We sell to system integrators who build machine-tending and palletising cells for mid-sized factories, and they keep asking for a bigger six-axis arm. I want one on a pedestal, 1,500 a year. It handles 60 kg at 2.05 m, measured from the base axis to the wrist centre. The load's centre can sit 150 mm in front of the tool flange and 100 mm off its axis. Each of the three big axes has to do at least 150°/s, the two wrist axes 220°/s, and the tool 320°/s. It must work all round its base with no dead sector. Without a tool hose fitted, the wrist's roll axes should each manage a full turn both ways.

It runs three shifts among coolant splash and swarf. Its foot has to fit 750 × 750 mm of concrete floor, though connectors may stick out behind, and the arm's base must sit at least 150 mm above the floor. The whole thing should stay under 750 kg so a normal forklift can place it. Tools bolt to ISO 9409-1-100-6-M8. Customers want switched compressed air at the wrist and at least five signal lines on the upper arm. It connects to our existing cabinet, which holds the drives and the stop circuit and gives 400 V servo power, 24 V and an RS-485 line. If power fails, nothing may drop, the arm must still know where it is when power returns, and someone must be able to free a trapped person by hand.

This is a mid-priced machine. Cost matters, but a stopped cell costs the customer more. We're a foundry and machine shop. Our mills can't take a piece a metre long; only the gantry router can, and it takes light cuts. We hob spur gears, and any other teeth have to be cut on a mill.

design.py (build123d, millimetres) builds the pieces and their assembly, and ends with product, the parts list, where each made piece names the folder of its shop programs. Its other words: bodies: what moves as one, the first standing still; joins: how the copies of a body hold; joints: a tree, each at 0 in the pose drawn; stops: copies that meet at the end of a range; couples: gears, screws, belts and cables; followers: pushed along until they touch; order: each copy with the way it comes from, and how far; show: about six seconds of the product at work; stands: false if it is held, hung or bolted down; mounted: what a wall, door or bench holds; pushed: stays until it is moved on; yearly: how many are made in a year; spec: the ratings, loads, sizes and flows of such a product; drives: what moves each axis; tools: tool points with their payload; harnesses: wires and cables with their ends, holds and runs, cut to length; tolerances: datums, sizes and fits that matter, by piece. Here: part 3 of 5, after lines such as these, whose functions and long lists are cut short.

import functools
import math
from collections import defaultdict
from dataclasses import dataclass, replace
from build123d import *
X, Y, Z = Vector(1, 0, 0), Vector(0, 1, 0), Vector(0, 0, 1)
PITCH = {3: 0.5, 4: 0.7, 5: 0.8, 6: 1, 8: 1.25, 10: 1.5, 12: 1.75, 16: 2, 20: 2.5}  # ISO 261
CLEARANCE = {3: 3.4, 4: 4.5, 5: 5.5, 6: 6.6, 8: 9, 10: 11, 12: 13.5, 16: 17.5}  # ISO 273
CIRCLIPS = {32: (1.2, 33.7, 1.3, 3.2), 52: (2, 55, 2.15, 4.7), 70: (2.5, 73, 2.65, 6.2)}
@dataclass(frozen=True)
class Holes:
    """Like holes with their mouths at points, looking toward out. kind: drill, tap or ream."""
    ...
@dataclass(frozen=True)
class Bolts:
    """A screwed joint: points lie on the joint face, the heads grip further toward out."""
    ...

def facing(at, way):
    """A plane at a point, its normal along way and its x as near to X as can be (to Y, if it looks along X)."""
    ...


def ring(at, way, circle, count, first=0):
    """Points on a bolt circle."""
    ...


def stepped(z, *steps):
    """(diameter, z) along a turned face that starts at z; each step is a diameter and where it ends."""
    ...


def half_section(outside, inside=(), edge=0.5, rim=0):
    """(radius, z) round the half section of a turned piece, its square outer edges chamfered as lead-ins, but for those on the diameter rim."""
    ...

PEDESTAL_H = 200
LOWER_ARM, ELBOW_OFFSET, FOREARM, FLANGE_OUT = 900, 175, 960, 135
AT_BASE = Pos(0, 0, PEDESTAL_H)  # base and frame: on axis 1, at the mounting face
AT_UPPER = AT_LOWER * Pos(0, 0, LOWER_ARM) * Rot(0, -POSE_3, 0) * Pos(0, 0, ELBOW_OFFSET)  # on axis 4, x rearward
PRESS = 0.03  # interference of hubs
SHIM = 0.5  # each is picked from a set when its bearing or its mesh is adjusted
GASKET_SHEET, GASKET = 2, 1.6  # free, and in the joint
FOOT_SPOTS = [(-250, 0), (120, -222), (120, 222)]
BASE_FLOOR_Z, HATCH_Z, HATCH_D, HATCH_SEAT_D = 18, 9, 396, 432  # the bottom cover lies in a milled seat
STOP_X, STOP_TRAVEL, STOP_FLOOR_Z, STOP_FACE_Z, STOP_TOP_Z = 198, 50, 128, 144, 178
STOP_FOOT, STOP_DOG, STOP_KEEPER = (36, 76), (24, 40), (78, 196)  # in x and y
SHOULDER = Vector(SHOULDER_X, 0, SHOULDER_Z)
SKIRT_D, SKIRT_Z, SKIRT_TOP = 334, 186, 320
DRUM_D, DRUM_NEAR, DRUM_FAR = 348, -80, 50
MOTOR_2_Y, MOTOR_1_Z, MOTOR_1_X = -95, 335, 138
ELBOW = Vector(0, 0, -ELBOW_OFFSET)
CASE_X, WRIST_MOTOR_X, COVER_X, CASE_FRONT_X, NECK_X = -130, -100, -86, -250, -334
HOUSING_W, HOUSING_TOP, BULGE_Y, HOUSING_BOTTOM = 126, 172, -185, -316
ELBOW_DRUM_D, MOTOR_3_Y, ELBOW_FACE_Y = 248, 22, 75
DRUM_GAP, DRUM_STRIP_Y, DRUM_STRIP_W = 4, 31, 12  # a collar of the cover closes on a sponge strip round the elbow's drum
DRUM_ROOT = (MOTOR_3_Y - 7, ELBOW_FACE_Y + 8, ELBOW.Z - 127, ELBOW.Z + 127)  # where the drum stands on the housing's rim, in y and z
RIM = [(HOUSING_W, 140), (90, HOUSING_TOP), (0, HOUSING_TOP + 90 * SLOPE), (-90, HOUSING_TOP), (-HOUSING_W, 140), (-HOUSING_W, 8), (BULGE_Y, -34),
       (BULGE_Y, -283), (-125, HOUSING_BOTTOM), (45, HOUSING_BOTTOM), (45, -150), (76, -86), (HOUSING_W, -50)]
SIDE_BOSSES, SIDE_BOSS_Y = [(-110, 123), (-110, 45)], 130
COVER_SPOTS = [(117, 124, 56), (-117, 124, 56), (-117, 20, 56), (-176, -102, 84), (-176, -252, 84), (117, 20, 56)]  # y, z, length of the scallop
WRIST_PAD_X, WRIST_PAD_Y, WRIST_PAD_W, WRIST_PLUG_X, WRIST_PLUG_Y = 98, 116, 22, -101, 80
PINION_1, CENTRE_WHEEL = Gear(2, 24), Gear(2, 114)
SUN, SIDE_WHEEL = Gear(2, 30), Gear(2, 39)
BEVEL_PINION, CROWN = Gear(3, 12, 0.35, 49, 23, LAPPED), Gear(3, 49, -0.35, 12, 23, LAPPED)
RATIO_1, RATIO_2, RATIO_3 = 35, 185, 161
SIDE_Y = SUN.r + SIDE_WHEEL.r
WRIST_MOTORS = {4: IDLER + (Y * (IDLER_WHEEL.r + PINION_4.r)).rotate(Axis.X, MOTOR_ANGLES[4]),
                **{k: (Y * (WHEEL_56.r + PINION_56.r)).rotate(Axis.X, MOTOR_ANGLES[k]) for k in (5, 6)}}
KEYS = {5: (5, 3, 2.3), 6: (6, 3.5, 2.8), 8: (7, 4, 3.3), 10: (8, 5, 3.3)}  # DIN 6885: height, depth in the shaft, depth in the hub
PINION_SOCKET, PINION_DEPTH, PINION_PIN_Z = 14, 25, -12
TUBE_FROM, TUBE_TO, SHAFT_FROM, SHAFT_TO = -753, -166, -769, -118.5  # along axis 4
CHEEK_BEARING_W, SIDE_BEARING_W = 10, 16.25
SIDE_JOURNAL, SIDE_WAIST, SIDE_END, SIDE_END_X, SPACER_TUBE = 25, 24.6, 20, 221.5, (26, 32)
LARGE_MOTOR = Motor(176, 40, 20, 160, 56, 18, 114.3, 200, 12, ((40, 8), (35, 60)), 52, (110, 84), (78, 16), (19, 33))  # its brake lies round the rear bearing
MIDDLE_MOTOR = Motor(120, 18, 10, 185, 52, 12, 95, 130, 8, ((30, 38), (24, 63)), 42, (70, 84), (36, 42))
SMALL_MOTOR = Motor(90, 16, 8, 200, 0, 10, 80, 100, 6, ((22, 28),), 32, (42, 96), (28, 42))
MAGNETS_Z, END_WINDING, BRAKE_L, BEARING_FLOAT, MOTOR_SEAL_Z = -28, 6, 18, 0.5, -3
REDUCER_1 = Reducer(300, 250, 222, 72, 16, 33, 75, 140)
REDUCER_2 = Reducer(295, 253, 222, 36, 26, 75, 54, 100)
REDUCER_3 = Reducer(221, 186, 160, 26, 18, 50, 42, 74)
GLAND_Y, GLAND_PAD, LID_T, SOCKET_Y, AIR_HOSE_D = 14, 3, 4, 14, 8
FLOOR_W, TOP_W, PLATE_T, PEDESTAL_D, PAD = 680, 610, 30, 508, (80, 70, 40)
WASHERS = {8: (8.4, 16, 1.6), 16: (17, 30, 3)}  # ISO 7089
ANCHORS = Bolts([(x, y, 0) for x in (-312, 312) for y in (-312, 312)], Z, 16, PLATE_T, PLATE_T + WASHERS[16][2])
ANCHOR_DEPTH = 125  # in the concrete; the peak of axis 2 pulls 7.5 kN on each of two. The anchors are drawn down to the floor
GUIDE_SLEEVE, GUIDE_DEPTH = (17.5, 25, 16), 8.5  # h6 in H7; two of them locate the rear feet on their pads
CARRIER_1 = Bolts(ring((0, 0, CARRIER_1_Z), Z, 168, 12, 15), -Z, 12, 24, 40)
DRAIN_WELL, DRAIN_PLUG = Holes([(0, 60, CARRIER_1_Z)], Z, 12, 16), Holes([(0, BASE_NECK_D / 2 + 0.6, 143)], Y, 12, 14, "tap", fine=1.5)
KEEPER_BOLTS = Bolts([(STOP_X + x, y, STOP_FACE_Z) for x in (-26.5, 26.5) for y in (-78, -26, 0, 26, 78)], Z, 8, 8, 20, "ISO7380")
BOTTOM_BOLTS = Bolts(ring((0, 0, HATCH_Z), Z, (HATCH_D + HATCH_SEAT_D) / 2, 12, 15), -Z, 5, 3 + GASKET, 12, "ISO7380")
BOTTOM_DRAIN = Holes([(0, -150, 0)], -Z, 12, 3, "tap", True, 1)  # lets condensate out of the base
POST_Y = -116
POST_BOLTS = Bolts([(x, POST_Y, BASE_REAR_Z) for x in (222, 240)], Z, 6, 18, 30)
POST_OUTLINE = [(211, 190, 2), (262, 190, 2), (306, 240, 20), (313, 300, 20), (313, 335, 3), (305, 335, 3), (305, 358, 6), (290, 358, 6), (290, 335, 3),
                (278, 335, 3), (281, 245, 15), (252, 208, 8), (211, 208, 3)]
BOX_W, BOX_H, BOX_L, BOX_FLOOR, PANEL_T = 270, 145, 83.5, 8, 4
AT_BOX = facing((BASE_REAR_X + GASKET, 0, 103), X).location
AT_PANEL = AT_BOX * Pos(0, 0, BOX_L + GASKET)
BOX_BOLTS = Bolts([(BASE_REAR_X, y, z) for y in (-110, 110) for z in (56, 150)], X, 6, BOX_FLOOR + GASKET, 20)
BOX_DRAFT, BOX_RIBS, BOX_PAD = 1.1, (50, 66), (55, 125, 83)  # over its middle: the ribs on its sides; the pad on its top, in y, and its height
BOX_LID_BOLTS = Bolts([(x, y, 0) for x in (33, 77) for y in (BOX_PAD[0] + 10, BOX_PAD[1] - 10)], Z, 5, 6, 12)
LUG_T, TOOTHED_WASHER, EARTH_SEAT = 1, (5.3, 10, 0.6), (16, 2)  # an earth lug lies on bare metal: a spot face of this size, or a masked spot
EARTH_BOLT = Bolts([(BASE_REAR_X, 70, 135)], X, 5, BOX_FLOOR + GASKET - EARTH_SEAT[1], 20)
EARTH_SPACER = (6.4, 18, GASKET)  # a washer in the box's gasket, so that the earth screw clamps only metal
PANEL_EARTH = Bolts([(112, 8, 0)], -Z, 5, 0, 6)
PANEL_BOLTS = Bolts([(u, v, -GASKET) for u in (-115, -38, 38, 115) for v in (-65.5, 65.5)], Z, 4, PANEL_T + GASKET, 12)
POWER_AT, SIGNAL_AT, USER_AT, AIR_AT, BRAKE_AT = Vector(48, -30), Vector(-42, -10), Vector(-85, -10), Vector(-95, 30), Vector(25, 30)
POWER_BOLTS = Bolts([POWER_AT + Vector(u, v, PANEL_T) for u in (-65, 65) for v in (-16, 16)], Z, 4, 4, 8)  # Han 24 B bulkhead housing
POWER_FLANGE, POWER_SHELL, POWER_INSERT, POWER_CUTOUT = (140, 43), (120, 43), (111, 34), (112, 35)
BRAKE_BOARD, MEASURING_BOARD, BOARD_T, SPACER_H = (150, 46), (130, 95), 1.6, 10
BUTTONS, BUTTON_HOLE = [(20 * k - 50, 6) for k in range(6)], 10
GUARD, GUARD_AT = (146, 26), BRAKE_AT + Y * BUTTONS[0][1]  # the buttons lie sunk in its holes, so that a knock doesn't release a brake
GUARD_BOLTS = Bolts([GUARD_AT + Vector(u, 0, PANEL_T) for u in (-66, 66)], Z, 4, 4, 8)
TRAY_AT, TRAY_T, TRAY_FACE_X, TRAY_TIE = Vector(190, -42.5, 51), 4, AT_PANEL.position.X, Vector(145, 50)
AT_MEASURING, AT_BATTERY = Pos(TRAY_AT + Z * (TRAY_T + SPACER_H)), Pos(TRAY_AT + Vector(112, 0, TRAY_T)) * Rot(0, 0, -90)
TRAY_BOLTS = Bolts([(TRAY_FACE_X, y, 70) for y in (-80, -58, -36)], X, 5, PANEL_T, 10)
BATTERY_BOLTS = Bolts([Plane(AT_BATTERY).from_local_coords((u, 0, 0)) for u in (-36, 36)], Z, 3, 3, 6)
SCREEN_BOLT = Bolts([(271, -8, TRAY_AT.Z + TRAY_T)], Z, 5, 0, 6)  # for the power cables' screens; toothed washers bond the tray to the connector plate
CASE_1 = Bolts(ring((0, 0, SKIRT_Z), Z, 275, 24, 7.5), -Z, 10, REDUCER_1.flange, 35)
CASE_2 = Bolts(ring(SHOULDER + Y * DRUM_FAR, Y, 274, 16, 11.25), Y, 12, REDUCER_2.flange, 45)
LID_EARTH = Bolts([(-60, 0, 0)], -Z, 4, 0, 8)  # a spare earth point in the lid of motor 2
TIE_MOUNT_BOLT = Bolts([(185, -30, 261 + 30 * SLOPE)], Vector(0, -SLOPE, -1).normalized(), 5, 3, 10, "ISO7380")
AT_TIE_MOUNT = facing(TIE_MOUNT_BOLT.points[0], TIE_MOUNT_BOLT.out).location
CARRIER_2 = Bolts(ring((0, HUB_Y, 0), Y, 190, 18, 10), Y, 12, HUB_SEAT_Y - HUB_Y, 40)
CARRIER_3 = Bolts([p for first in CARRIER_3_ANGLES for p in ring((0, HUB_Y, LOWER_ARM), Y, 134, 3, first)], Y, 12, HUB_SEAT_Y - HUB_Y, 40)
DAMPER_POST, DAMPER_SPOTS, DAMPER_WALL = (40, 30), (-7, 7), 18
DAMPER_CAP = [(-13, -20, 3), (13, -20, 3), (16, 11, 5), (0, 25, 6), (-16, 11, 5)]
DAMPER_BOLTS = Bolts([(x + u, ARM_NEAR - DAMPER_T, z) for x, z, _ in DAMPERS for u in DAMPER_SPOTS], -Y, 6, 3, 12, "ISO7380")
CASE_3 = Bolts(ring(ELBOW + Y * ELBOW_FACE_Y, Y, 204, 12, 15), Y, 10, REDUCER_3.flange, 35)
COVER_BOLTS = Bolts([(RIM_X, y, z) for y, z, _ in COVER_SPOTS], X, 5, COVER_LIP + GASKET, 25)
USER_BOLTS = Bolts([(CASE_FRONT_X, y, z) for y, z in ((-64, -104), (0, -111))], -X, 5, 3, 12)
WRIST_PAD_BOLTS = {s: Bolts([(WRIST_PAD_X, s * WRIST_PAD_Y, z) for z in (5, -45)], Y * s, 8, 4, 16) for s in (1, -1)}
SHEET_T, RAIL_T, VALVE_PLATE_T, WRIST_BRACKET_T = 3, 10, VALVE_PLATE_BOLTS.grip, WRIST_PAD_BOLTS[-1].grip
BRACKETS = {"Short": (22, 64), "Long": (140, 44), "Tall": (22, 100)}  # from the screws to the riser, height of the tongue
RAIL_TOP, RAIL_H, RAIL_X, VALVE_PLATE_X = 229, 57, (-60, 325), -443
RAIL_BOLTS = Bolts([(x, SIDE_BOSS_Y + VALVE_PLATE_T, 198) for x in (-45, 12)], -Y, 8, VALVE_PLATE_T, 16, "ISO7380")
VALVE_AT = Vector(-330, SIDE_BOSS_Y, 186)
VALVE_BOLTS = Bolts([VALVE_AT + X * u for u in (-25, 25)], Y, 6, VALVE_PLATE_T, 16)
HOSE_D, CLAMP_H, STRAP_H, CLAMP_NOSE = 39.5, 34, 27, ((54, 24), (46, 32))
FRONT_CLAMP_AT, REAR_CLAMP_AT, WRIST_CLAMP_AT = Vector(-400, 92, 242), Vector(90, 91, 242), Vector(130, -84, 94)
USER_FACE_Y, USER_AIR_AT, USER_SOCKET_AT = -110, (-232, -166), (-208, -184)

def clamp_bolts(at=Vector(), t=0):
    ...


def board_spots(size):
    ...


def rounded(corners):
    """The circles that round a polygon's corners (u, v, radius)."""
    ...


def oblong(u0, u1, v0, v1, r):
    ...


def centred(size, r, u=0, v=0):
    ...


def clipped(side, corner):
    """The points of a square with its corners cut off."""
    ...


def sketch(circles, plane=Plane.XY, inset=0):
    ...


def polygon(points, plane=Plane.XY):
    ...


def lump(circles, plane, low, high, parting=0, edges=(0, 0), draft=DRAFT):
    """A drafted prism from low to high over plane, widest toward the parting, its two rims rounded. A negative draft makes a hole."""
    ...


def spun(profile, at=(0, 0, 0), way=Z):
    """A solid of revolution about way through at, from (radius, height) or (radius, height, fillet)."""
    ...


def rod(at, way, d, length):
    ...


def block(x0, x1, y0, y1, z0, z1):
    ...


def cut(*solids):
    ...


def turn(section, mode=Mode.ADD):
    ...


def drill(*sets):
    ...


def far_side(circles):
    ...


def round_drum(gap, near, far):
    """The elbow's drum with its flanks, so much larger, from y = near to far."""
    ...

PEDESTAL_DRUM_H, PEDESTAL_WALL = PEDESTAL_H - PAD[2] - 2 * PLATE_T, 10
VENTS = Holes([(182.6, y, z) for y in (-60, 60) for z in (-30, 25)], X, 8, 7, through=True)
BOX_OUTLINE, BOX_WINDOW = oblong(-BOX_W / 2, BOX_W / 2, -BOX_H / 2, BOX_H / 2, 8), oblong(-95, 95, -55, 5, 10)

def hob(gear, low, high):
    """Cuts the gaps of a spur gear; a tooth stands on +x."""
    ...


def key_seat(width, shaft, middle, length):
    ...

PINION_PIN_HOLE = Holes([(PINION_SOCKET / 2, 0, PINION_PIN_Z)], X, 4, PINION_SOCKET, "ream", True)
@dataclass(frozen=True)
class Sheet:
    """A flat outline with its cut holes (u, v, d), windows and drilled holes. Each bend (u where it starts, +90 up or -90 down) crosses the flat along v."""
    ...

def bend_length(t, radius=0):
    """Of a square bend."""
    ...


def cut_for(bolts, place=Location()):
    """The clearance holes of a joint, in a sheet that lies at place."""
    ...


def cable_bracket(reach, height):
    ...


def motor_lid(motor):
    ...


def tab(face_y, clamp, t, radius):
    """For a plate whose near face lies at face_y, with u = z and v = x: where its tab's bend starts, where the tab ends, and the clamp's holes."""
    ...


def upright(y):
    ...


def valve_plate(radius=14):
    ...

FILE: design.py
AT_RAIL = upright(SIDE_BOSS_Y + VALVE_PLATE_T)


def hose_rail():
    low = RAIL_TOP - RAIL_H
    return Sheet(RAIL_T, oblong(low, RAIL_TOP, *RAIL_X, 3), windows=[oblong(low + 14, RAIL_TOP - 14, 30, 272, 3)],
                 drilled=(RAIL_BOLTS.tapped(RAIL_T).seen_from(AT_RAIL),))


def wrist_bracket(radius=8):
    """The tab is cut back where the flange swings past it."""
    start, end, holes = tab(-WRIST_PAD_Y, WRIST_CLAMP_AT, WRIST_BRACKET_T, radius)
    corners = [(-61, 86, 7), (end - 12, 86, 3), (end + 25, 126, 3), (end + 40, 126, 3), (end + 40, 144, 3), (-61, 144, 7)]
    spare = [(u, 126, 6.6) for u in (-40, -26, -12)]
    return Sheet(WRIST_BRACKET_T, rounded(corners), holes + spare + cut_for(WRIST_PAD_BOLTS[-1], upright(0)), bends=((start, 90),), radius=radius)


AT_USER_BRACKET = Plane((CASE_FRONT_X, 0, 0), x_dir=-Y, z_dir=-X).location
USER_TAPS = [Holes([(x, USER_FACE_Y, z)], -Y, d, SHEET_T, "tap", True, 1) for (x, z), d in ((USER_AIR_AT, 12), (USER_SOCKET_AT, 20))]


def user_bracket():
    start = -USER_FACE_Y - 2 * SHEET_T
    end = start + bend_length(SHEET_T) + 58
    corners = [(-10, -103, 4), (-10, -135, 4), (80, -203, 6), (end, -203, 16), (end, -164, 12), (end - 30, -151, 4), (95, -151, 6), (74, -94, 6)]
    return Sheet(SHEET_T, rounded(corners), cut_for(USER_BOLTS, AT_USER_BRACKET), bends=((start, -90),),
                 drilled=[h.seen_from(AT_USER_BRACKET) for h in USER_TAPS])


def panel_tap(points, d, fine=0):
    return Holes([Vector(p) + Z * PANEL_T for p in points], Z, d, PANEL_T, "tap", True, fine)


BRAKE_SPOTS = [BRAKE_AT + Vector(p) for p in board_spots(BRAKE_BOARD)]
MEASURING_SPOTS = [AT_MEASURING.position + Vector(*p, -SPACER_H) for p in board_spots(MEASURING_BOARD)]
AT_POST = Plane.XZ.offset(-POST_Y - 7.5).location
AT_BOTTOM, AT_KEEPER = Pos(0, 0, HATCH_Z - GASKET - SHEET_T), Pos(STOP_X, 0, STOP_FACE_Z)


def board_tray():
    """A shelf for board and battery, with a wing for the harness's tie and a flange for the connector plate."""
    (u, v), start, tie = [size / 2 for size in MEASURING_BOARD], TRAY_FACE_X - TRAY_AT.X - 2 * TRAY_T, TRAY_TIE - TRAY_AT
    end = start + bend_length(TRAY_T) + 19
    corners = [(-u, -v), (end, -v), (end, 18), (start - 14, 18), (start - 14, v), (u, v), (tie.X + 15, tie.Y + 24), (-u, tie.Y + 24)]
    taps = [Holes(MEASURING_SPOTS, Z, 3, TRAY_T, "tap", True), *[bolts.tapped(TRAY_T) for bolts in (BATTERY_BOLTS, TRAY_BOLTS, SCREEN_BOLT)]]
    return Sheet(TRAY_T, rounded([(*corner, 4) for corner in corners]), windows=[centred((10, 5), 2, tie.X, tie.Y + s * 13) for s in (1, -1)],
                 bends=((start, 90),), drilled=[holes.seen_from(Pos(TRAY_AT)) for holes in taps])


SHEETS = {
    "Bottom cover": Sheet(SHEET_T, [(0, 0, HATCH_SEAT_D / 2 - 1)], cut_for(BOTTOM_BOLTS), drilled=(BOTTOM_DRAIN,)),
    "Stop keeper": Sheet(KEEPER_BOLTS.grip, centred(STOP_KEEPER, 8), cut_for(KEEPER_BOLTS, AT_KEEPER),
                         [centred((STOP_DOG[0] + 1.5, STOP_DOG[1] + 2 * STOP_TRAVEL + 4), 2)]),
    "Box lid": Sheet(BOX_LID_BOLTS.grip, oblong(24, 122, *BOX_PAD[:2], 10), cut_for(BOX_LID_BOLTS)),
    "Board tray": board_tray(),
    "Connector plate": Sheet(PANEL_T, [(u, v, r - 1.5) for u, v, r in BOX_OUTLINE],
                             cut_for(PANEL_BOLTS) + cut_for(TRAY_BOLTS, AT_PANEL) + [(BRAKE_AT.X + u, BRAKE_AT.Y + v, BUTTON_HOLE) for u, v in BUTTONS],
                             [centred(POWER_CUTOUT, 2, POWER_AT.X, POWER_AT.Y)],
                             drilled=(POWER_BOLTS.tapped(PANEL_T), GUARD_BOLTS.tapped(PANEL_T), panel_tap([SIGNAL_AT, USER_AT], 20, 1),
                                      panel_tap([AIR_AT], 12, 1), panel_tap(BRAKE_SPOTS, 3), panel_tap(PANEL_EARTH.points, PANEL_EARTH.size))),
    "Calibration post": Sheet(15, rounded(POST_OUTLINE), drilled=(POST_BOLTS.clear.seen_from(AT_POST),)),
    "Large motor lid": replace(motor_lid(LARGE_MOTOR), drilled=(LID_EARTH.tapped(LID_T),)),
    "Middle motor lid": motor_lid(MIDDLE_MOTOR),
    "Button guard": Sheet(GUARD_BOLTS.grip, centred(GUARD, 5, GUARD_AT.X, GUARD_AT.Y),
                          cut_for(GUARD_BOLTS) + [(BRAKE_AT.X + u, BRAKE_AT.Y + v, BUTTON_HOLE + 5.5) for u, v in BUTTONS]),
    **{f"{kind} cable bracket": cable_bracket(*sizes) for kind, sizes in BRACKETS.items()},
    "Damper cap": Sheet(DAMPER_BOLTS.grip, rounded(DAMPER_CAP), [(u, 0, CLEARANCE[DAMPER_BOLTS.size]) for u in DAMPER_SPOTS]),
    "User bracket": user_bracket(),
    "Valve plate": valve_plate(),
    "Hose rail": hose_rail(),
    "Wrist bracket": wrist_bracket(),
}


@dataclass(frozen=True)
class Gasket:
    """Its outline and its window as corners (u, v, radius), and its holes (u, v, d)."""

    corners: list
    holes: list
    window: list = ()


def lid_gasket(motor):
    flat, floor = (motor.side - motor.corner) / math.sqrt(2), motor.circle / 2 - motor.scallop
    half = [(floor, motor.scallop, 0.6 * motor.scallop), (flat, motor.scallop, 0.8), (flat, motor.corner / math.sqrt(2), 4)]
    corners = [(Vector(u, v).rotate(Axis.Z, angle), r) for angle in range(45, 360, 90) for u, v, r in far_side(half) + half]
    return Gasket([(p.X, p.Y, r) for p, r in corners], [*cut_for(motor.lid_bolts), (0, 0, motor.side - 26)])


def square(u, v, r):
    return [(-u, -v, r), (u, -v, r), (u, v, r), (-u, v, r)]


def box_gasket():
    """A band round the way from the box into the base, narrow enough for the box's four screws to squeeze."""
    edge, window = [[(-u, low, 8), (u, low, 8), (u, high, 8), (-u, high, 8)] for u, low, high in ((119, -71, 56), (101, -60, 19))]
    return Gasket(edge, cut_for(BOX_BOLTS, AT_BOX) + [(u, v, EARTH_SPACER[1]) for u, v, _ in cut_for(EARTH_BOLT, AT_BOX)], window)


def cover_gasket():
    """It follows the housing's rim, and both its ends meet the sponge strip on the drum."""
    _, _, low, high = DRUM_ROOT
    outer = [(DRUM_STRIP_Y - 4, high, 1), (HOUSING_W, high, 3), *[(y, z, 12) for y, z in RIM[:9]], (45, HOUSING_BOTTOM, 10), (45, low, 1)]
    inner = [(-121, low), (-168, -274), (-168, -43), (-109, -1), (-109, 132), (-84, 155), (84, 155), (109, 132), (109, high + 13),
             (DRUM_STRIP_Y - 4, high + 13)]
    return Gasket(outer + [(y, z, 4) for y, z in inner], [(y, z, CLEARANCE[COVER_BOLTS.size]) for y, z, _ in COVER_SPOTS])


GASKETS = {
    "Large lid gasket": lid_gasket(LARGE_MOTOR),
    "Middle lid gasket": lid_gasket(MIDDLE_MOTOR),
    "Box gasket": box_gasket(),
    "Plate gasket": Gasket(square(BOX_W / 2 - 1.5, BOX_H / 2 - 1.5, 6.5), cut_for(PANEL_BOLTS), square(BOX_W / 2 - 11, BOX_H / 2 - 12.5, 6)),
    "Bottom gasket": Gasket([(0, 0, HATCH_SEAT_D / 2 - 1)], [*cut_for(BOTTOM_BOLTS), (0, 0, HATCH_D)]),
    "Cover gasket": cover_gasket(),
}


def make_gasket(gasket):
    with BuildPart() as part:
        extrude(sketch(rounded(gasket.corners) if len(gasket.corners) > 1 else gasket.corners), GASKET_SHEET)
        if gasket.window:
            extrude(sketch(rounded(gasket.window)), GASKET_SHEET, mode=Mode.SUBTRACT)
        cut(*[rod((u, v, 0), Z, d, GASKET_SHEET) for u, v, d in gasket.holes])
    return part.part


def make_board(size):
    with BuildPart() as part:
        with BuildSketch():
            Rectangle(*size)
            with Locations(*board_spots(size)):
                Circle(1.6, mode=Mode.SUBTRACT)
        extrude(amount=BOARD_T)
    return part.part


# ================================================================ bought parts
HEADS = {"ISO4762": {3: (5.5, 3, 2.5), 4: (7, 4, 3), 5: (8.5, 5, 4), 6: (10, 6, 5), 8: (13, 8, 6), 10: (16, 10, 8), 12: (18, 12, 10), 16: (24, 16, 14)},
         "ISO7380": {5: (9.5, 2.75, 3), 6: (10.5, 3.3, 4), 8: (14, 4.4, 5), 10: (17.5, 5.5, 6)}}  # diameter, height, key


def hexagon(across, low, high, mode=Mode.ADD):
    extrude(polygon(ring((0, 0, low), Z, across / math.cos(math.pi / 6), 6)), high - low, dir=Z, mode=mode)


def make_screw(standard, size, length):
    d, h, key = HEADS[standard][size]
    head = [(d / 2, 0.9 * h), (d / 2 - 0.1 * h, h)] if standard == "ISO4762" else [(d / 2, 0.2 * h), (0.4 * d, 0.7 * h), (0.26 * d, h)]
    with BuildPart() as part:
        turn([(0, -length), (size / 2 - 0.5, -length), (size / 2, 0.5 - length), (size / 2, 0), (d / 2, 0), *head, (0, h)])
        hexagon(key, 0.45 * h, h, Mode.SUBTRACT)
    return part.part


def make_plug(thread, length, head, height, key):
    with BuildPart() as part:
        turn(half_section(stepped(-length, (thread, 0), *([(head, height)] if head else []))))
        hexagon(key, height - 4, height, Mode.SUBTRACT)
    return part.part


def make_ring(bore, outside, width):
    with BuildPart() as part:
        turn(half_section(stepped(0, (outside, width)), stepped(0, (bore, width)) if bore else (), min(0.5, width / 10)))
    return part.part


def make_circlip(bore):
    """As it sits in its groove."""
    thickness, d, _, breadth = CIRCLIPS[bore]
    with BuildPart() as part:
        with BuildSketch():
            Circle(d / 2)
            Circle(d / 2 - breadth, mode=Mode.SUBTRACT)
            with PolarLocations(d / 2 - breadth, 2, -15, 60):
                Circle(0.6 * breadth)
                Circle(0.25 * breadth, mode=Mode.SUBTRACT)
            Rectangle(d, 0.11 * d, align=(Align.MIN, Align.CENTER), mode=Mode.SUBTRACT)
        extrude(amount=thickness)
    return part.part


def make_spring_pin():
    """Free, it is 4.2 across; it is drawn as a tube, a little into its hole"""
    return make_ring(2, PINION_PIN_HOLE.d + 0.06, 20)


def make_set_screw(size, length):
    """ISO 4028; z = 0 is the end with the socket."""
    with BuildPart() as part:
        turn(half_section(stepped(-length, ({5: 3.5, 8: 5.5}[size], size / 2 - length), (size, 0)), edge=0.3))
        hexagon(size / 2, -3, 0, Mode.SUBTRACT)
    return part.part


def make_sponge_strip():
    with BuildPart() as part:
        add(round_drum(6, DRUM_STRIP_Y, DRUM_STRIP_Y + DRUM_STRIP_W))
        cut(round_drum(0, 0, 100))
        split(bisect_by=Plane.YZ.offset(COVER_X), keep=Keep.TOP)
    return part.part


def make_lip_seal(bore, outside, width):
    r, rim, t = bore / 2, outside / 2, min(1, width / 6)
    with BuildPart() as part:
        turn([(r + t, 0), (rim, 0), (rim, width), (rim - 1.5 * t, width), (rim - 1.5 * t, 2 * t), (r + 2.5 * t, 2 * t), (r + 1.5 * t, width - t),
              (r, width - t), (r, width - 2.5 * t)])
    return part.part


def make_o_ring(bore, cord):
    with BuildPart() as part:
        Torus((bore + cord) / 2, cord / 2)
    return part.part


def make_key(width, length):
    with BuildPart() as part:
        with BuildSketch():
            SlotOverall(length, width)
        extrude(amount=KEYS[width][0])
    return part.part


def band(inner, outer, low, high, play=0):
    """The half section of a plain ring."""
    return [(inner / 2 - play, low - play), (outer / 2 + play, low - play), (outer / 2 + play, high + play), (inner / 2 - play, high + play)]


BEARINGS = {  # kind, bore, outside, width, grams
    "32018": ("taper roller", 90, 140, 32, 1750), "32907": ("taper roller", 35, 55, 14, 120), "30205": ("taper roller", SIDE_JOURNAL, 52, SIDE_BEARING_W, 150),
    "4510": ("crossed roller", 45, 70, CHEEK_BEARING_W, 150), "7201": ("angular contact", 12, 32, 10, 36), "61907": ("ball", 35, 55, 10, 80),
    "61811": ("ball", 55, 72, 9, 83), "6002": ("ball", 15, 32, 9, 30), "HK1812": ("drawn-cup needle", 18, 24, 12, 13)}
CAGED = ("30205", "6002", "HK1812")  # their cages, with the balls or rollers, are pieces of their own


def make_needle_bearing(member):
    """The cup, or the cage; its needles run on the shaft itself and are drawn as a plain band"""
    _, d, outside, width, _ = BEARINGS["HK1812"]
    needles = (d + 0.04, outside - 2, 1.2, width - 1.2)
    with BuildPart() as part:
        if member == "cage":
            turn(band(*needles))
        else:
            add(make_ring(d + 1, outside, width))
            turn(band(*needles, 0.02), Mode.SUBTRACT)
    return part.part


def make_bearing(name, member):
    """The inner ring, the outer ring or the cage; its balls or rollers are drawn as a plain band"""
    _, d, outside, width, _ = BEARINGS[name]
    span = outside - d
    balls = (d + 0.2 * span, outside - 0.2 * span, 0.25 * width, 0.75 * width)
    with BuildPart() as part:
        if member != "cage":
            add(make_ring(d, d + 0.3 * span, width) if member == "inner" else make_ring(outside - 0.3 * span, outside, width))
        if member == "cage" or member == "inner" and name not in CAGED:
            turn(band(*balls))
        else:
            turn(band(*balls, 0.02), Mode.SUBTRACT)
    return part.part

def motor_races(motor):
    """The front bearing locates the rotor; the rear one floats in its shield."""
    d = motor.shaft[0][0]
    return [(d - 3, d + 16, z - 4, z + 4) for z in (-10, sum(motor.shield) / 2 - motor.length)]


def o_ring_groove(bore, z, way=1):
    turn(band(bore - 0.6, bore + 5.4, z - way * 1.55, z), Mode.SUBTRACT)


def make_motor_case(motor, boxed):
    """Flange, frame and end shields, with a connection box at the rear or with two sockets on the side."""
    w, back, d = motor.side / 2, -motor.length - motor.box * boxed, motor.shaft[0][0]
    with BuildPart() as part:
        extrude(polygon(clipped(motor.side, motor.corner)), -back, dir=-Z)
        cut(*[rod(p, -Z, 2 * motor.scallop, -back) for p in ring((0, 0, 0), Z, motor.circle, 4, 45)])
        flutes = [block(w - 1.5, w, v - 2, v + 2, 12 - motor.length, -motor.flange - 10) for v in (w - motor.corner - 8, motor.corner + 8 - w)]
        seams = [block(w - 0.8, w, -w, w, z, z - 1.2) for z in (-motor.flange - 4, 1 - motor.length + 5 * (not boxed))]
        cut(*[tool.rotate(Axis.Z, 90 * k) for tool in flutes + seams for k in range(4)])
        extrude(polygon(clipped(motor.side, 0.08 * motor.side)), motor.flange, dir=-Z)
        turn(half_section(stepped(-1, (motor.pilot - 0.04, 4))))
        behind, before, brake = [z - motor.length for z in (*motor.shield, motor.brake[1])]
        turn([(r / 2, z) for r, z in [(0, 5), *stepped(5, (d + 0.5, -20), (motor.bore, before), (d + 0.5, behind), (56, 4 - motor.length)),
                                      (0, 4 - motor.length)]], Mode.SUBTRACT)
        if brake < before:
            turn(band(motor.brake[0] - 2, motor.bore, brake, before), Mode.SUBTRACT)
        for (inner, outer, low, high), room in zip(motor_races(motor), (0, BEARING_FLOAT)):
            turn(band(inner, outer + 0.04, low - room, high + room), Mode.SUBTRACT)
        cut(rod(Z * MOTOR_SEAL_Z, Z, *motor.seal[1:]))
        o_ring_groove(motor.pilot + 3, 0)
        drill(motor.bolts((0, 0, 0), -Z, 0).clear)
        if boxed:
            extrude(sketch([(s * GLAND_Y, motor.gland_z, 17) for s in (1, -1)], Plane.YZ.offset(w - 2)), GLAND_PAD + 2)
            if motor is LARGE_MOTOR:
                add([block(w - 1, w + 2, v - 2, v + 2, 8 - motor.length, -motor.flange - 8) for v in (-33, -26, 26, 33)])
            cut(rod((0, 0, back), Z, motor.side - 24, motor.box))
            add(block(-34, -16, -31, 31, -motor.length, motor.gland_z - 10))
            drill(motor.lid_bolts.tapped(), *gland_taps(motor))
        else:
            add(block(w - 2, w + 16, -2 * SOCKET_Y, 2 * SOCKET_Y, 12 - motor.length, 30 - motor.length))
    return part.part


def gland_taps(motor):
    """For the power cable and for the resolver's."""
    return [Holes([(motor.side / 2 + GLAND_PAD, v, motor.gland_z)], X, d, 21, "tap", True, 1.5)
            for v, d in ((GLAND_Y, 20 if motor is LARGE_MOTOR else 16), (-GLAND_Y, 16))]


def make_motor_part(motor, member):
    d, bore, back = motor.shaft[0][0], motor.bore, -motor.length
    rotor_d, rotor_end, brake = motor.rotor[0], MAGNETS_Z - motor.rotor[1], back + motor.brake[1]
    with BuildPart() as part:
        if member == "rotor":
            turn(half_section(stepped(back + 6, (20, back + motor.shield[0]), (d, brake + BRAKE_L), (rotor_d, brake + BRAKE_L + 4), (d, rotor_end),
                                      (rotor_d, MAGNETS_Z), *motor.shaft)))
            for race in motor_races(motor):
                turn(band(*race, 0.02), Mode.SUBTRACT)
            if motor is SMALL_MOTOR:
                end = motor.shaft[0][1]
                cut(rod((0, 0, end), -Z, PINION_SOCKET, PINION_DEPTH), rod((-d, 0, end + PINION_PIN_Z), X, 4, 2 * d))
            else:
                key_seat(*motor_key(motor))
        else:
            sizes = {"stator": (rotor_d + 1.5, bore, rotor_end - END_WINDING, MAGNETS_Z + END_WINDING),
                     "brake": (motor.brake[0], bore, brake, brake + BRAKE_L - 0.3), "resolver": (21, 56, back + 5, back + 18),
                     "balls": (*motor_races(motor)[0][:2], 0, 8)}
            turn(band(*sizes[member]))
    return part.part


def motor_key(motor):
    d, end = motor.shaft[-1]
    return (10, d, end - 24, 40) if motor is LARGE_MOTOR else (8, d, end - 12.5, 20)


def main_races(reducer):
    return [(reducer.carrier_d - 12, reducer.carrier_d + 12, z, z + 10) for z in (3 - reducer.back, reducer.out - 28)]


def disc_span(reducer):
    return 17 - reducer.back, reducer.out - 33


def planet_span(reducer):
    return (-reducer.back - 13, -reducer.back - 3) if reducer is REDUCER_1 else (reducer.out - 14, reducer.out - 4)


def planet_d(reducer):
    return 48 if reducer is REDUCER_1 else 0.3 * reducer.carrier_d


ECCENTRIC = 1.5


def make_reducer_case(reducer, bolts):
    with BuildPart() as part:
        turn(half_section(stepped(-reducer.back, (reducer.pilot - 4, -20), (reducer.pilot - 0.04, 0), (reducer.flange_d, reducer.flange),
                                  (reducer.pilot - 2, reducer.mouth)),
                          stepped(-reducer.back, (reducer.carrier_d + 0.6, reducer.mouth)), 0.8))
        cut(rod(Z * reducer.mouth, -Z, *reducer.seal[1:]))
        for race in main_races(reducer):
            turn(band(*race), Mode.SUBTRACT)
        turn(band(reducer.pilot - 3.2, reducer.pilot, -8.4, -5.6), Mode.SUBTRACT)
        drill(bolts)
    return part.part


def make_carrier(reducer, taps):
    """Two plates joined by three posts."""
    d, (low, high) = reducer.carrier_d, disc_span(reducer)
    with BuildPart() as part:
        turn(half_section(stepped(-reducer.back - 2, (d - 0.04, reducer.out)), stepped(-reducer.back - 2, (reducer.bore, reducer.out))))
        for race in main_races(reducer):
            turn(band(*race, 0.02), Mode.SUBTRACT)
        cut(rod((0, 0, low - 1), Z, d, high - low + 2))
        add([rod(p, Z, 0.16 * d, high - low + 2) for p in ring((0, 0, low - 1), Z, 0.68 * d, 3, 60)])
        cut(*[rod(p, Z, 0.11 * d, 200) for p in ring((0, 0, -100), Z, reducer.cranks, 3)])
        if reducer is REDUCER_1:
            turn([(r / 2, z - reducer.back) for r, z in [(60, -2), *stepped(-2, (90.06, 4.98), (96.06, 10.02)), (60, 10.02)]], Mode.SUBTRACT)
            cut(rod(DRAIN_WELL.seen_from(AT_REDUCER[1]).points[0], -Z, DRAIN_WELL.d, reducer.out - high))
        else:
            cut(*[rod(p, Z, planet_d(reducer) + 4, 20) for p in ring((0, 0, reducer.out - 15), Z, reducer.cranks, 3)])
        drill(taps)
    return part.part


def make_main_bearing(reducer):
    """Its balls are drawn as a band"""
    inner, outer, low, high = main_races(reducer)[0]
    with BuildPart() as part:
        turn(band(inner, outer, 0, high - low))
    return part.part


def make_cycloid_disc(reducer):
    d, (low, high) = reducer.carrier_d, disc_span(reducer)
    with BuildPart() as part:
        with BuildSketch():
            Circle(d / 2 - ECCENTRIC)
            Circle(reducer.bore / 2 + 2 * ECCENTRIC, mode=Mode.SUBTRACT)
            with PolarLocations(reducer.cranks / 2, 3):
                Circle(0.07 * d, mode=Mode.SUBTRACT)
            with PolarLocations(0.34 * d, 3, 60):
                Circle(0.08 * d + 2 * ECCENTRIC, mode=Mode.SUBTRACT)
        extrude(amount=(high - low) / 2 - 0.5)
    return part.part


def make_crank(reducer):
    """With its two eccentrics and its planet wheel."""
    d, (low, high), (a, b) = reducer.carrier_d, disc_span(reducer), planet_span(reducer)
    start = min(a, -reducer.back)
    with BuildPart() as part:
        add(rod((0, 0, start), Z, 0.11 * d, max(b, high + 6) - start))
        add([rod((e, 0, z), Z, 0.14 * d, (high - low) / 2) for e, z in ((ECCENTRIC, low), (-ECCENTRIC, (low + high) / 2))])
        add(rod((0, 0, a), Z, planet_d(reducer), b - a))
    return part.part


def make_input_gear(reducer, motor, gap):
    """In the motor's coordinates; gap lies between the motor's flange and the reducer's."""
    (_, start), (d, end) = motor.shaft
    with BuildPart() as part:
        turn(half_section(stepped(start, (d + 15, end + 8), (reducer.cranks - planet_d(reducer) - 0.4, gap + reducer.out - 4)),
                          stepped(start, (d - PRESS, end + 1), (0, gap + reducer.out - 4))))
        width = motor_key(motor)[0]
        cut(block(0, d / 2 + KEYS[width][2], -width / 2, width / 2, start, end))
    return part.part


def make_centre_wheel():
    back = -REDUCER_1.back
    with BuildPart() as part:
        turn(half_section(stepped(back - 36, (CENTRE_WHEEL.tip_d, back - 16), (91.6, back - 2.5), (90, back + 5), (96, back + 10)),
                          stepped(back - 36, (200, back - 25), (76, back + 10)), rim=CENTRE_WHEEL.rim))
        hob(CENTRE_WHEEL, back - 36, back - 16)
    return part.part


def make_fitting(thread, length, across, body, height, bore=0):
    """A gland, socket or coupling that screws into a wall at z = 0."""
    with BuildPart() as part:
        turn(half_section(stepped(-length, (thread, 0), (body, height)), edge=1))
        hexagon(across, 0, 4)
        if bore:
            cut(rod((0, 0, -length), Z, bore, length + height))
    return part.part


def make_blanking_plug():
    with BuildPart() as part:
        turn(half_section(stepped(-12, (AIR_HOSE_D, 0), (20, 4)), edge=1))
    return part.part


def make_vent_plug():
    with BuildPart() as part:
        turn(half_section([(VENTS.d - 1, -8), (VENTS.d + 1, -5.4), (VENTS.d + 1, -5), *stepped(-5, (VENTS.d - 0.1, 0), (14, 3))], edge=0.1))
    return part.part


def make_tie_mount():
    with BuildPart() as part:
        extrude(sketch(oblong(-7, 7, -7, 26, 3)), TIE_MOUNT_BOLT.grip)
        extrude(sketch(oblong(-7, 7, 8, 26, 3)), 8)
        cut(block(-7, 7, 13, 21, 2, 5.5))
        drill(TIE_MOUNT_BOLT.clear.seen_from(AT_TIE_MOUNT))
    return part.part


def make_spacer():
    with BuildPart() as part:
        hexagon(5.5, 0, SPACER_H)
        add(rod((0, 0, 0), -Z, 3, 4))
        cut(rod((0, 0, SPACER_H), -Z, 3, 7))
    return part.part


def make_button():
    """Its plunger ends flush with the connector plate."""
    with BuildPart() as part:
        Box(12, 12, 7, align=(Align.CENTER, Align.CENTER, Align.MIN))
        Cylinder(3.5, SPACER_H + PANEL_T, align=(Align.CENTER, Align.CENTER, Align.MIN))
    return part.part


def make_button_boot():
    with BuildPart() as part:
        turn(half_section(stepped(-1.2, (BUTTON_HOLE + 2, 0), (BUTTON_HOLE + 0.7, PANEL_T), (BUTTON_HOLE + 5, PANEL_T + 1.2)), edge=0.3))
        cut(rod((0, 0, PANEL_T + 0.2), -Z, 7.6, PANEL_T + 2))
    return part.part


def make_battery():
    with BuildPart() as part:
        extrude(sketch(oblong(-42, 42, -15, 15, 4)), BATTERY_BOLTS.grip)
        extrude(sketch(oblong(-29, 29, -15, 15, 4)), 30)
        drill(BATTERY_BOLTS.clear.seen_from(AT_BATTERY))
    return part.part


def make_power_socket():
    with BuildPart() as part:
        extrude(sketch(centred(POWER_FLANGE, 4)), POWER_BOLTS.grip)
        extrude(sketch(centred(POWER_SHELL, 4)), 24)
        extrude(sketch(centred(POWER_INSERT, 2), Plane.XY.offset(-14)), 50)
        drill(POWER_BOLTS.clear.seen_from(Pos(POWER_AT + Z * PANEL_T)))
    return part.part


def make_power_hood():
    with BuildPart() as part:
        add(lump(centred(POWER_SHELL, 6), Plane.XY, 24, 84, edges=(0, 4)))
        extrude(sketch(centred(POWER_INSERT, 2), Plane.XY.offset(24)), 12, mode=Mode.SUBTRACT)
        hexagon(34, 84, 92)
        turn(half_section(stepped(92, (30, 98), (34, 116)), edge=2))
    return part.part


def make_valve():
    """z = 0 lies on the valve plate."""
    with BuildPart() as part:
        add(lump(oblong(-42, 58, -38, 38, 5), Plane.XY, 0, 46, edges=(0, 2), draft=0.5))
        add(rod((-40, 14, 24), -X, 34, 60))
        add([rod((2, v, 46), Z, 10, 8) for v in (-26, -10)])
        drill(VALVE_BOLTS.tapped().seen_from(facing(VALVE_AT, -Y).location))
    return part.part


def make_valve_knob():
    with BuildPart() as part:
        add(lump(oblong(-38, -16, -10, 24, 6), Plane.XY, 46, 60, edges=(0, 3)))
    return part.part


def make_hose_clamp(height, width, nose=()):
    """nose: the steps of a sleeve over the hose's end."""
    with BuildPart() as part:
        if nose:
            add(spun(half_section(stepped(0, *nose), edge=1.5), (0, 0, height), -X))
        add(spun(half_section(stepped(-width / 2, (2 * height - 1, width / 2)), edge=2), (0, 0, height), X))
        extrude(sketch(oblong(-width / 2 + 1, width / 2 - 1, -19, 19, 3)), height / 2)
        add(block(-6, 6, -10, 10, 2 * height - 4, 2 * height + 3))
        cut(rod((-2 * width, 0, height), X, HOSE_D, 4 * width))
        drill(clamp_bolts().tapped(7))
    return part.part


# ================================================================ the list of pieces
PIECES, PLACES, BODIES, JOINS, ORDER = {}, defaultdict(list), defaultdict(list, base=[]), [], []
IRON, CAST_ALLOY, PLATE_ALLOY, MILD = "ductile iron", "aluminium A356", "aluminium 5052-H32", "mild steel S235"
GEAR_STEEL, SHAFT_STEEL, STRONG_PLATE = "case-hardening steel 16MnCr5", "alloy steel 42CrMo4", "structural steel S355"
WHITE, GREEN, YELLOW, BLACK = "#e4e7e6 paint", "#4d6b33 paint", "#e2b80e paint", "black paint"
HERE = Location()


def xyz(vector):
    return [round(v, 6) + 0 for v in Vector(vector)]


def point(frame, local=(0, 0, 0)):
    return xyz((frame * Pos(Vector(local))).position)


def direction(frame, local):
    return xyz((frame * Pos(Vector(local).normalized())).position - frame.position)


def made(material, finish, *names, **more):
    for name in names:
        PIECES[name] = {"folder": name.lower().replace(" ", "_"), "material": material, "finish": finish, **more}


def bought(name, what, **more):
    PIECES[name] = {"bought": what, **more}
    return name


def male(d, length, pitch=0, start=0):
    return [{"male": True, "d": d, "pitch": pitch or PITCH[d], "from": [0, 0, start], "to": [0, 0, start - length]}]


def female(*sets):
    return [{"male": False, "d": h.d, "pitch": h.pitch, "from": xyz(p), "to": xyz(Vector(p) - h.out * h.depth)} for h in sets for p in h.points]


made(MILD, GREEN, "Floor plate", "Pedestal drum", "Top plate", "Pedestal pad")
made(IRON, WHITE, "Base", "Lower arm", "Forearm", "Frame")
made(CAST_ALLOY, WHITE, "Arm housing", "Gear case", "Elbow cover", "Wrist housing", "Wrist dome")
made(CAST_ALLOY, BLACK, "Connection box")
made(PLATE_ALLOY, WHITE, "Large motor lid", "Middle motor lid")
made("aluminium 6061-T6", WHITE, "Cable neck", "Cable collar")
made(MILD, WHITE, "Bottom cover", "User bracket", *[f"{kind} cable bracket" for kind in BRACKETS])
made(MILD, WHITE, "Damper cap", "Calibration post")
made(MILD, BLACK, "Connector plate", "Box lid")
made(STRONG_PLATE, BLACK, "Valve plate")
made(MILD, YELLOW, "Hose rail")
made(STRONG_PLATE, YELLOW, "Wrist bracket")
made(MILD, "steel", "Wheel spacer", "Side spacer", "Gear spacer", "Shaft spacer")
made("steel C45", "steel", "Cable tube")
made(STRONG_PLATE, "zinc steel", "Stop pin")
made("steel C45", WHITE, "Tilt body")
made("steel C45", "blackened steel", "Tool flange")
made(SHAFT_STEEL, "steel", "Drive tube")
made(GEAR_STEEL, "steel", "Drive shaft", *[f"Motor {k} pinion" for k in (1, 4, 5, 6)], "Idler gear", "Idler shaft", "Forearm wheel", "Tube wheel",
     "Shaft wheel", "Tube pinion", "Shaft pinion", "Side gear", "Side shaft", "Crown wheel", "Mitre gear", "Spindle", "Seal sleeve")
made("rubber NBR", "black rubber", "Damper")
made("FR4", "green plastic", "Measuring board", "Brake board")
made(MILD, "zinc steel", "Board tray")
made("steel C45", "zinc steel", "Stop block")
made(STRONG_PLATE, WHITE, "Stop keeper")
made("rubber NBR", "black rubber", *GASKETS, flexible=True)
made(MILD, BLACK, "Button guard")

MOTORS = {  # sizes, name, grams of case, stator, rotor, brake, resolver and each set of balls
    "Large": (LARGE_MOTOR, "AC servo motor 400 V 23 A, 24 N m, 63 V per 1000 rpm, to 5500 rpm; 4.5 kW without end, 13.6 kW and 63 N m at 60 A for seconds;"
                           " with 24 V brake, resolver, thermistor and an FKM oil seal", (9500, 8000, 5000, 2000, 200, 70)),
    "Middle": (MIDDLE_MOTOR, "AC servo motor 400 V 8.5 A, 10 N m, 71 V per 1000 rpm, to 5000 rpm; 2.5 kW without end, 5.2 kW and 26 N m at 22 A for seconds;"
                             " with 24 V brake, resolver, thermistor and an FKM oil seal", (4000, 4500, 2800, 1100, 200, 55)),
    "Small": (SMALL_MOTOR, "AC servo motor 400 V 3 A, 4 N m, 81 V per 1000 rpm, to 4500 rpm; 1 kW without end, 1.9 kW and 8 N m at 6 A for seconds;"
                           " with 24 V brake, resolver, thermistor and an FKM oil seal", (2100, 2300, 1400, 600, 200, 40))}
REDUCERS = {  # sizes, name, grams of case, carrier, each disc, each crank, each main bearing and the input gear
    1: (REDUCER_1, f"hollow cycloidal reducer built to order, ratio {RATIO_1}: gearing of size RV-150C in the main bearings of an RV-380N,"
                   " for a tilting moment of 7050 N m, and 14100 N m for a moment; with its oil seal", (9500, 10800, 3500, 520, 600, 3200)),
    2: (REDUCER_2, f"cycloidal reducer RV-380N-{RATIO_2}", (13000, 17400, 4200, 950, 600, 1200)),
    3: (REDUCER_3, f"cycloidal reducer RV-125N-{RATIO_3}", (4600, 5000, 1250, 330, 270, 300))}
AT_REDUCER = {1: facing((0, 0, SKIRT_Z), -Z).location, 2: facing(SHOULDER + Y * DRUM_FAR, Y).location, 3: facing(ELBOW + Y * ELBOW_FACE_Y, Y).location}
AT_CARRIER = {1: AT_REDUCER[1], 2: facing((0, DRUM_FAR, 0), Y).location, 3: facing((0, ELBOW_FACE_Y, LOWER_ARM), Y).location}
CASE_HOLES = {k: bolts.clear.seen_from(AT_REDUCER[k]) for k, bolts in zip(REDUCERS, (CASE_1, CASE_2, CASE_3))}
CARRIER_TAPS = {k: bolts.tapped().seen_from(AT_CARRIER[k]) for k, bolts in zip(REDUCERS, (CARRIER_1, CARRIER_2, CARRIER_3))}
POWER_CABLES = {  # mm2 of the phases and of the brake's cores, diameter, plug
    LARGE_MOTOR: (6, 1.5, 14, "Powerpole"), MIDDLE_MOTOR: (1.5, 1.5, 10, "Mega-Fit"), SMALL_MOTOR: (0.75, 0.75, 8.1, "Mini-Fit")}
RESOLVER_D = 5.4
# Those without a head jam and seal by their taper thread, which is drawn plain
PLUGS = {"Oil plug M20": (20, 12, 26, 5, 10), "Oil plug M10": (10, 8, 15, 4.5, 5), "Oil plug M12": (12, 10, 0, 0, 6), "Oil plug M8": (8, 8, 0, 0, 4)}
FITTINGS = {"Large power gland": (20, 8, 24, 22, 20, POWER_CABLES[LARGE_MOTOR][2]), "Power gland": (16, 8, 20, 18, 20, POWER_CABLES[MIDDLE_MOTOR][2]),
            "Resolver gland": (16, 8, 20, 18, 20, RESOLVER_D), "Round socket": (20, 8, 26, 23, 22), "Air coupling": (12, 8, 17, 15, 22, AIR_HOSE_D),
            "Breather drain": (BOTTOM_DRAIN.d, SHEET_T, 17, 15, 4, 3)}
for gland, span in (("Large power gland", "10 to 14"), ("Power gland", "7 to 10"), ("Resolver gland", "4 to 7")):
    thread = FITTINGS[gland][0]
    bought(gland, f"EMC cable gland M{thread}x1.5 for {span} mm, which grips the screen all round", material="brass", finish="chrome", grams=25,
           threads=male(thread, 8, 1.5))
bought("Breather drain", "breather drain for enclosures, M12x1, with filter", material="brass", finish="chrome", grams=10, threads=male(12, SHEET_T, 1))
bought("Round socket", "M23 panel socket, 12 poles, 160 V 7 A", material="brass", finish="chrome", grams=45, threads=male(20, 8, 1))
bought("Air coupling", "bulkhead push-in coupling for 8 mm hose, 10 bar", material="brass", finish="chrome", grams=25, threads=male(12, 8, 1))


# ================================================================ where the copies stand, and the order in which they go together
# Screws of reducers, gears and links are of class 12.9; those that go into aluminium are of class 8.8. All screws and plugs go in with thread locker, and
# the joint faces of carriers, gear case, wrist, trunnions, flange washer, cable tube, collar, neck and connection box with flange sealant.
def fit(piece, body, *places):
    first = len(PLACES[piece]) + 1
    PLACES[piece] += places
    copies = [f"{piece}-{k}" for k in range(first, first + len(places))]
    BODIES[body] += copies
    return copies


def along(x, at=Vector(), angle=0, way=X):
    """A place on a line parallel to x, its own x so many degrees from y."""
    return Plane(at + X * x, x_dir=Y.rotate(Axis.X, angle), z_dir=way).location


def meshing(gear, at, angle, mate, mate_at):
    """The angle at which the mate's teeth fall into the gear's."""
    line = math.degrees(math.atan2(mate_at.Z - at.Z, mate_at.Y - at.Y))
    return line + 180 - 180 / mate.teeth + (line - angle) * gear.teeth / mate.teeth


SIDE_ANGLES = {1: 180 / BEVEL_PINION.teeth, -1: 180 / BEVEL_PINION.teeth + 60}  # so the teeth on tube and shaft stand in line, and let their mates pass
TUBE_ANGLE, SHAFT_ANGLE = [meshing(SIDE_WHEEL, Y * side * SIDE_Y, SIDE_ANGLES[side], SUN, Vector()) % (360 / SUN.teeth) for side in (1, -1)]
AT_TUBE, AT_SHAFT = along(TUBE_FROM, angle=TUBE_ANGLE), along(SHAFT_FROM, angle=SHAFT_ANGLE)


class Group:
    """A sub-assembly: its places and ways are given in one frame, and its copies move with one body unless another is named."""

    def __init__(self, name, frame, body):
        self.name, self.frame, self.body, self.steps = name, frame, body, []

    def on(self, frame, body=None):
        """The same sub-assembly, seen in another frame."""
        view = Group(self.name, frame, body or self.body)
        view.steps = self.steps
        return view

    def step(self, copies, way=None, travel=0):
        """way: where the copies come from, or a list of straight moves from their place outward."""
        if isinstance(way, list):
            self.steps.append({"put": copies, "path": [xyz(Vector(direction(self.frame, move)) * move.length) for move in way]})
        else:
            self.steps.append({"put": copies, **({"from": direction(self.frame, way), "travel": travel} if travel else {})})

    def put(self, piece, places=HERE, way=None, travel=0, body=None, **joins):
        copies = fit(piece, body or self.body, *[self.frame * p for p in (places if isinstance(places, list) else [places])])
        JOINS.extend([copy, other, how] for how, other in joins.items() for copy in copies)
        self.step(copies, way, travel)
        return copies[0]

    def take(self, group, way, travel):
        ORDER.append({"group": group.name, "steps": group.steps})
        self.step([f"@{group.name}"], way, travel)

    def at_each(self, piece, points, out, travel=100, body=None, **joins):
        return self.put(piece, [facing(p, out).location for p in points], out, travel, body, **joins)

    def screw(self, bolts, travel=100, body=None, finish="zinc steel", beside=None):
        """beside: for screws in pockets, the way from each head to its pocket's open side."""
        size = f"M{bolts.size}x{bolts.length}"
        piece = bought(f"{'Screw' if bolts.standard == 'ISO4762' else 'Button screw'} {size}", f"{bolts.standard} {size}", finish=finish)
        if beside:
            for head in bolts.heads:
                self.put(piece, facing(head, bolts.out).location, [bolts.out * (bolts.length + 0.5), beside(head).normalized() * travel], body=body)
        else:
            self.at_each(piece, bolts.heads, bolts.out, travel, body)

    def screw_on_washers(self, bolts, travel=100, **more):
        self.at_each(bought(f"Washer M{bolts.size}", f"ISO7089 M{bolts.size}"), bolts.heads, bolts.out, travel)
        self.screw(replace(bolts, grip=bolts.grip + WASHERS[bolts.size][2]), travel, **more)

    def earth_screw(self, bolts, lug=LUG_T):
        washer = bought("Toothed washer M5", "toothed lock washer DIN 6797 A 5.3", material="spring steel", finish="zinc steel")
        self.at_each(washer, [head + bolts.out * lug for head in bolts.heads], bolts.out, 120)
        self.screw(replace(bolts, grip=bolts.grip + lug + TOOTHED_WASHER[2]), 120)

    def plug(self, holes, travel=60):
        piece = f"Oil plug M{holes.d}"
        kind = "screw plug with sealing ring, DIN 908" if PLUGS[piece][2] else "taper screw plug DIN 906"
        bought(piece, f"{kind} M{holes.d}x{holes.pitch}", material="steel", finish="blackened steel",
               threads=male(holes.d, PLUGS[piece][1], holes.pitch))
        self.at_each(piece, holes.points, holes.out, travel)

    def set_screw(self, holes, length, sunk=0, travel=40):
        piece = bought(f"Set screw M{holes.d}x{length}", f"set screw with dog point ISO 4028, M{holes.d} x {length}, self-locking with a sealing patch",
                       material="steel", finish="zinc steel", threads=male(holes.d, length - holes.d / 2))
        self.at_each(piece, [Vector(p) - holes.out * sunk for p in holes.points], holes.out, travel)

    def washer(self, sizes, points, out, body=None, kind="plain washer"):
        size = "x".join(map(str, sizes))
        return self.at_each(bought(f"Washer {size}", f"{kind} {size}", material="steel", finish="zinc steel"), points, out, body=body)

    def shim(self, bore, outside, place, travel, body=None, thickness=SHIM):
        size = f"{bore}x{outside}x{thickness}"
        self.put(bought(f"Shim {size}", f"shim ring {size}", material="steel"), place, Plane(place).z_dir, travel, body)

    def circlip(self, bore, shim_bore, place, travel, into):
        """With the shim that takes up the play between it and a bearing."""
        self.shim(shim_bore, bore, place, travel)
        piece = bought(f"Circlip {bore}", f"circlip for bores DIN 472 {bore}x{CIRCLIPS[bore][0]}", material="spring steel", finish="blackened steel",
                       flexible=True)
        self.put(piece, place * Pos(0, 0, SHIM), Plane(place).z_dir, travel, snap=into)

    def dowels(self, holes, length, travel=60, body=None):
        """They only locate, m6 in H7, and are shut in between two blind holes."""
        piece = bought(f"Dowel {holes.d}x{length}", f"hardened dowel pin ISO 8734, {holes.d} m6 x {length}", material="steel")
        self.at_each(piece, [Vector(p) - holes.out * length / 2 for p in holes.points], holes.out, travel, body)

    def key(self, place, sizes, shaft, body=None, path=None):
        width, d, middle, length = sizes
        piece = bought(f"Key {width}x{length}", f"parallel key DIN 6885 A {width}x{KEYS[width][0]}x{length}", material="steel")
        self.put(piece, place * Plane((d / 2 - KEYS[width][1], 0, middle), x_dir=Z, z_dir=X).location, path or Plane(place).x_dir, 12, body, press=shaft)

    def bearing(self, name, place, way, travel, inner, outer, cage=None):
        """inner and outer: the body of each ring, and the copy that it is pressed on or into."""
        kind, d, outside, width, grams = BEARINGS[name]
        members = {**({"inner": inner} if inner else {}), "outer": outer, **({"cage": (cage or inner[0], None)} if name in CAGED else {})}
        copies = []
        for member, (body, seated) in members.items():
            piece = bought(f"Bearing {name} {member}", f"{kind} bearing {name}, {d}x{outside}x{width}", material="steel",
                           grams=round(grams * {"inner": 0.3 if name in CAGED else 0.6, "outer": 0.4, "cage": 0.3 if inner else 0.6}[member], 1))
            copies += fit(piece, body, self.frame * place)
            JOINS.extend([[copies[-1], seated, "press"]] if seated else [])
        self.step(copies, way, travel)

    def seal(self, sizes, place, way, travel, into):
        size = "x".join(map(str, sizes))
        self.put(bought(f"Lip seal {size}", f"radial shaft seal {size} NBR", material="rubber NBR", finish="black rubber"), place, way, travel, press=into)

    def end_cap(self, d, width, place, way, into):
        cap = bought(f"End cap {d}", f"sealing cap {d}x{width} NBR", material="rubber NBR", finish="black rubber")
        self.put(cap, place, way, 30, press=into)

    def grommet(self, name, sizes, place, into):
        what = f"split barrier insert {sizes[1]} for a cable bundle of {sizes[0]}, with two-part resin to pot the cables in it"
        self.put(bought(name, what, material="rubber NBR", finish="grey rubber"), place, Plane(place).z_dir, 30, press=into)

    def gasket(self, piece, face, travel, way=None):
        """face: a place on the joint face, its z across the gap."""
        self.put(piece, face * Pos(0, 0, (GASKET - GASKET_SHEET) / 2), way or Plane(face).z_dir, travel)

    def o_ring(self, bore, place):
        return fit(bought(f"O-ring {bore:.0f}", f"ORING {bore:g}x2", finish="black rubber"), self.body, self.frame * place)

    def reducer(self, axis, at_carrier, carrier_body, way, travel):
        reducer, what, grams = REDUCERS[axis]
        at_case, (low, high) = self.frame * AT_REDUCER[axis], disc_span(reducer)
        members = {"case": (self.body, [at_case]), "carrier": (carrier_body, [at_carrier]),
                   "disc": (carrier_body, [at_carrier * Pos(ECCENTRIC, 0, low), at_carrier * Pos(-ECCENTRIC, 0, (low + high) / 2)]),
                   "crank": (carrier_body, [at_carrier * Pos(p) for p in ring((0, 0, 0), Z, reducer.cranks, 3)]),
                   "main bearing": (self.body, [at_case * Pos(0, 0, race[2]) for race in main_races(reducer)])}
        copies = []
        for (member, (body, places)), mass in zip(members.items(), grams):
            copies += fit(bought(f"Reducer {axis} {member}", what, material="steel", finish=WHITE if member == "case" else "steel", grams=mass), body, *places)
        seal = bought(f"Reducer {axis} lip seal", what, material="rubber NBR", finish="black rubber")
        copies += fit(seal, self.body, at_case * facing(Z * reducer.mouth, -Z).location)
        JOINS.append([copies[-1], copies[0], "press"])
        PIECES[f"Reducer {axis} carrier"]["threads"] = female(CARRIER_TAPS[axis])
        bought(f"Reducer {axis} input gear", what, material="steel", grams=grams[-1])
        if axis == 1:
            copies += fit("Reducer 1 input gear", "centre wheel", at_case)
        unit = Group(f"reducer {axis}", at_case, self.body)
        unit.step(copies)
        unit.step(unit.o_ring(reducer.pilot - 3.6, Pos(0, 0, -7)), -Z, 120)
        self.take(unit, way, travel)


def motor_unit(axis, size, frame, body, angle=0, balls=()):
    """A motor with its pinion or its reducer's input gear; the rotor stands turned by angle."""
    motor, what, grams = MOTORS[size]
    unit, boxed, rotor_body, turned = Group(f"motor {axis}", frame, body), axis < 3, f"rotor {axis}", Rot(0, 0, angle)
    case = "case with box" if boxed else "case"
    pieces = [bought(f"{size} motor {member}", what, material="steel", finish=finish, grams=mass)
              for member, finish, mass in zip((case, "stator", "rotor", "brake", "resolver", "balls"),
                                              (WHITE, "copper", "steel", "blackened steel", "copper", "steel"), grams)]
    if boxed:
        PIECES[pieces[0]]["threads"] = female(motor.lid_bolts.tapped(), *gland_taps(motor))
    copies = [fit(piece, rotor_body if k == 2 else body, frame * turned if k == 2 else frame)[0] for k, piece in enumerate(pieces[:-1])]
    for race, rides in zip(motor_races(motor), (*balls, body, body)):
        copies += fit(pieces[-1], rides, frame * Pos(0, 0, race[2]))
    copies += fit(bought(f"{size} motor lip seal", what, material="rubber FKM", finish="black rubber"), body, frame * Pos(0, 0, MOTOR_SEAL_Z))
    JOINS.append([copies[-1], copies[0], "press"])
    MOTOR_COPIES[axis], rotor = copies[:3], copies[2]
    unit.step(copies)
    unit.step(unit.o_ring(motor.pilot + 3, Pos(0, 0, -0.78)), Z, 70)
    if motor is SMALL_MOTOR:
        end = turned * Pos(0, 0, motor.shaft[0][1])
        unit.put(f"Motor {axis} pinion", end, Z, 30, rotor_body, press=rotor)
        pin = bought("Spring pin", "coiled spring pin ISO 8748, 4 x 20", material="spring steel", finish="blackened steel")
        unit.put(pin, end * facing((-10, 0, PINION_PIN_Z), X).location, Plane(turned).x_dir, 70, rotor_body, press=rotor)
    else:
        unit.key(turned, motor_key(motor), rotor, rotor_body)
        gear, place = ("Motor 1 pinion", Pos(0, 0, motor.shaft[0][1])) if axis == 1 else (f"Reducer {axis} input gear", HERE)
        unit.put(gear, turned * place, Z, 70, rotor_body, press=rotor)
    if boxed:
        glands = "Large power gland" if motor is LARGE_MOTOR else "Power gland", "Resolver gland"
        GLAND_COPIES[axis] = [unit.at_each(gland, tap.points, X, 30) for gland, tap in zip(glands, gland_taps(motor))]
    return unit


MOTOR_OF = {1: MIDDLE_MOTOR, 2: LARGE_MOTOR, 3: MIDDLE_MOTOR, 4: SMALL_MOTOR, 5: SMALL_MOTOR, 6: SMALL_MOTOR}
AT_VALVE = AT_UPPER * facing(VALVE_AT, -Y).location
MOTOR_COPIES, GLAND_COPIES = {}, {}  # by axis: case, stator and rotor; the two glands
AT_MOTOR = {1: AT_BASE * Plane((MOTOR_1_X, 0, MOTOR_1_Z), x_dir=-Y, z_dir=-Z).location,
            2: AT_BASE * facing(SHOULDER + Y * MOTOR_2_Y, Y).location,
            3: AT_UPPER * Plane(ELBOW + Y * MOTOR_3_Y, x_dir=-Z, z_dir=Y).location,
            **{k: AT_UPPER * along(WRIST_MOTOR_X, WRIST_MOTORS[k], sockets, -X) for k, sockets in ((4, 0), (5, -90), (6, -90))}}


def pedestal():
    group = Group("pedestal", HERE, "base")
    floor = group.put("Floor plate")
    drum = group.put("Pedestal drum", Pos(0, 0, PLATE_T), Z, 50, weld=floor)
    top = group.put("Top plate", Pos(0, 0, PLATE_T + PEDESTAL_DRUM_H), Z, 50, weld=drum)
    group.put("Pedestal pad", [Pos(x, y, PEDESTAL_H) for x, y in FOOT_SPOTS], Z, 50, weld=top)
    anchor = bought("Floor anchor", f"heavy-duty expansion anchor for concrete, with socket screw M16, set {ANCHOR_DEPTH} deep, for 30 kN of pull",
                    material="steel", finish="zinc steel")
    group.at_each(bought("Washer M16", "ISO7089 M16"), ANCHORS.heads, Z, 200)
    group.at_each(anchor, [Vector(p) + Z * ANCHORS.length for p in ANCHORS.points], Z, 200)
    guide = bought("Guide sleeve", "hardened centring sleeve 17.5 x 25 h6 x 16", material="steel")
    group.at_each(guide, [(x, y, PEDESTAL_H - GUIDE_DEPTH) for x, y in FOOT_SPOTS[1:]], Z)
    return group

def board_on_spacers(group, board, place, feet, out):
    """feet lie on the sheet that carries the board; out leads from there to the board."""
    threads = male(3, 4) + female(Holes([(0, 0, SPACER_H)], Z, 3, 7, "tap"))
    group.at_each(bought("Board spacer", f"hexagon spacer M3x{SPACER_H}, male and female", material="brass", finish="brass", threads=threads), feet, out, 30)
    group.put(board, place, out, 40)
    group.screw(Bolts([p + out * SPACER_H for p in feet], out, 3, BOARD_T, 6), 40)
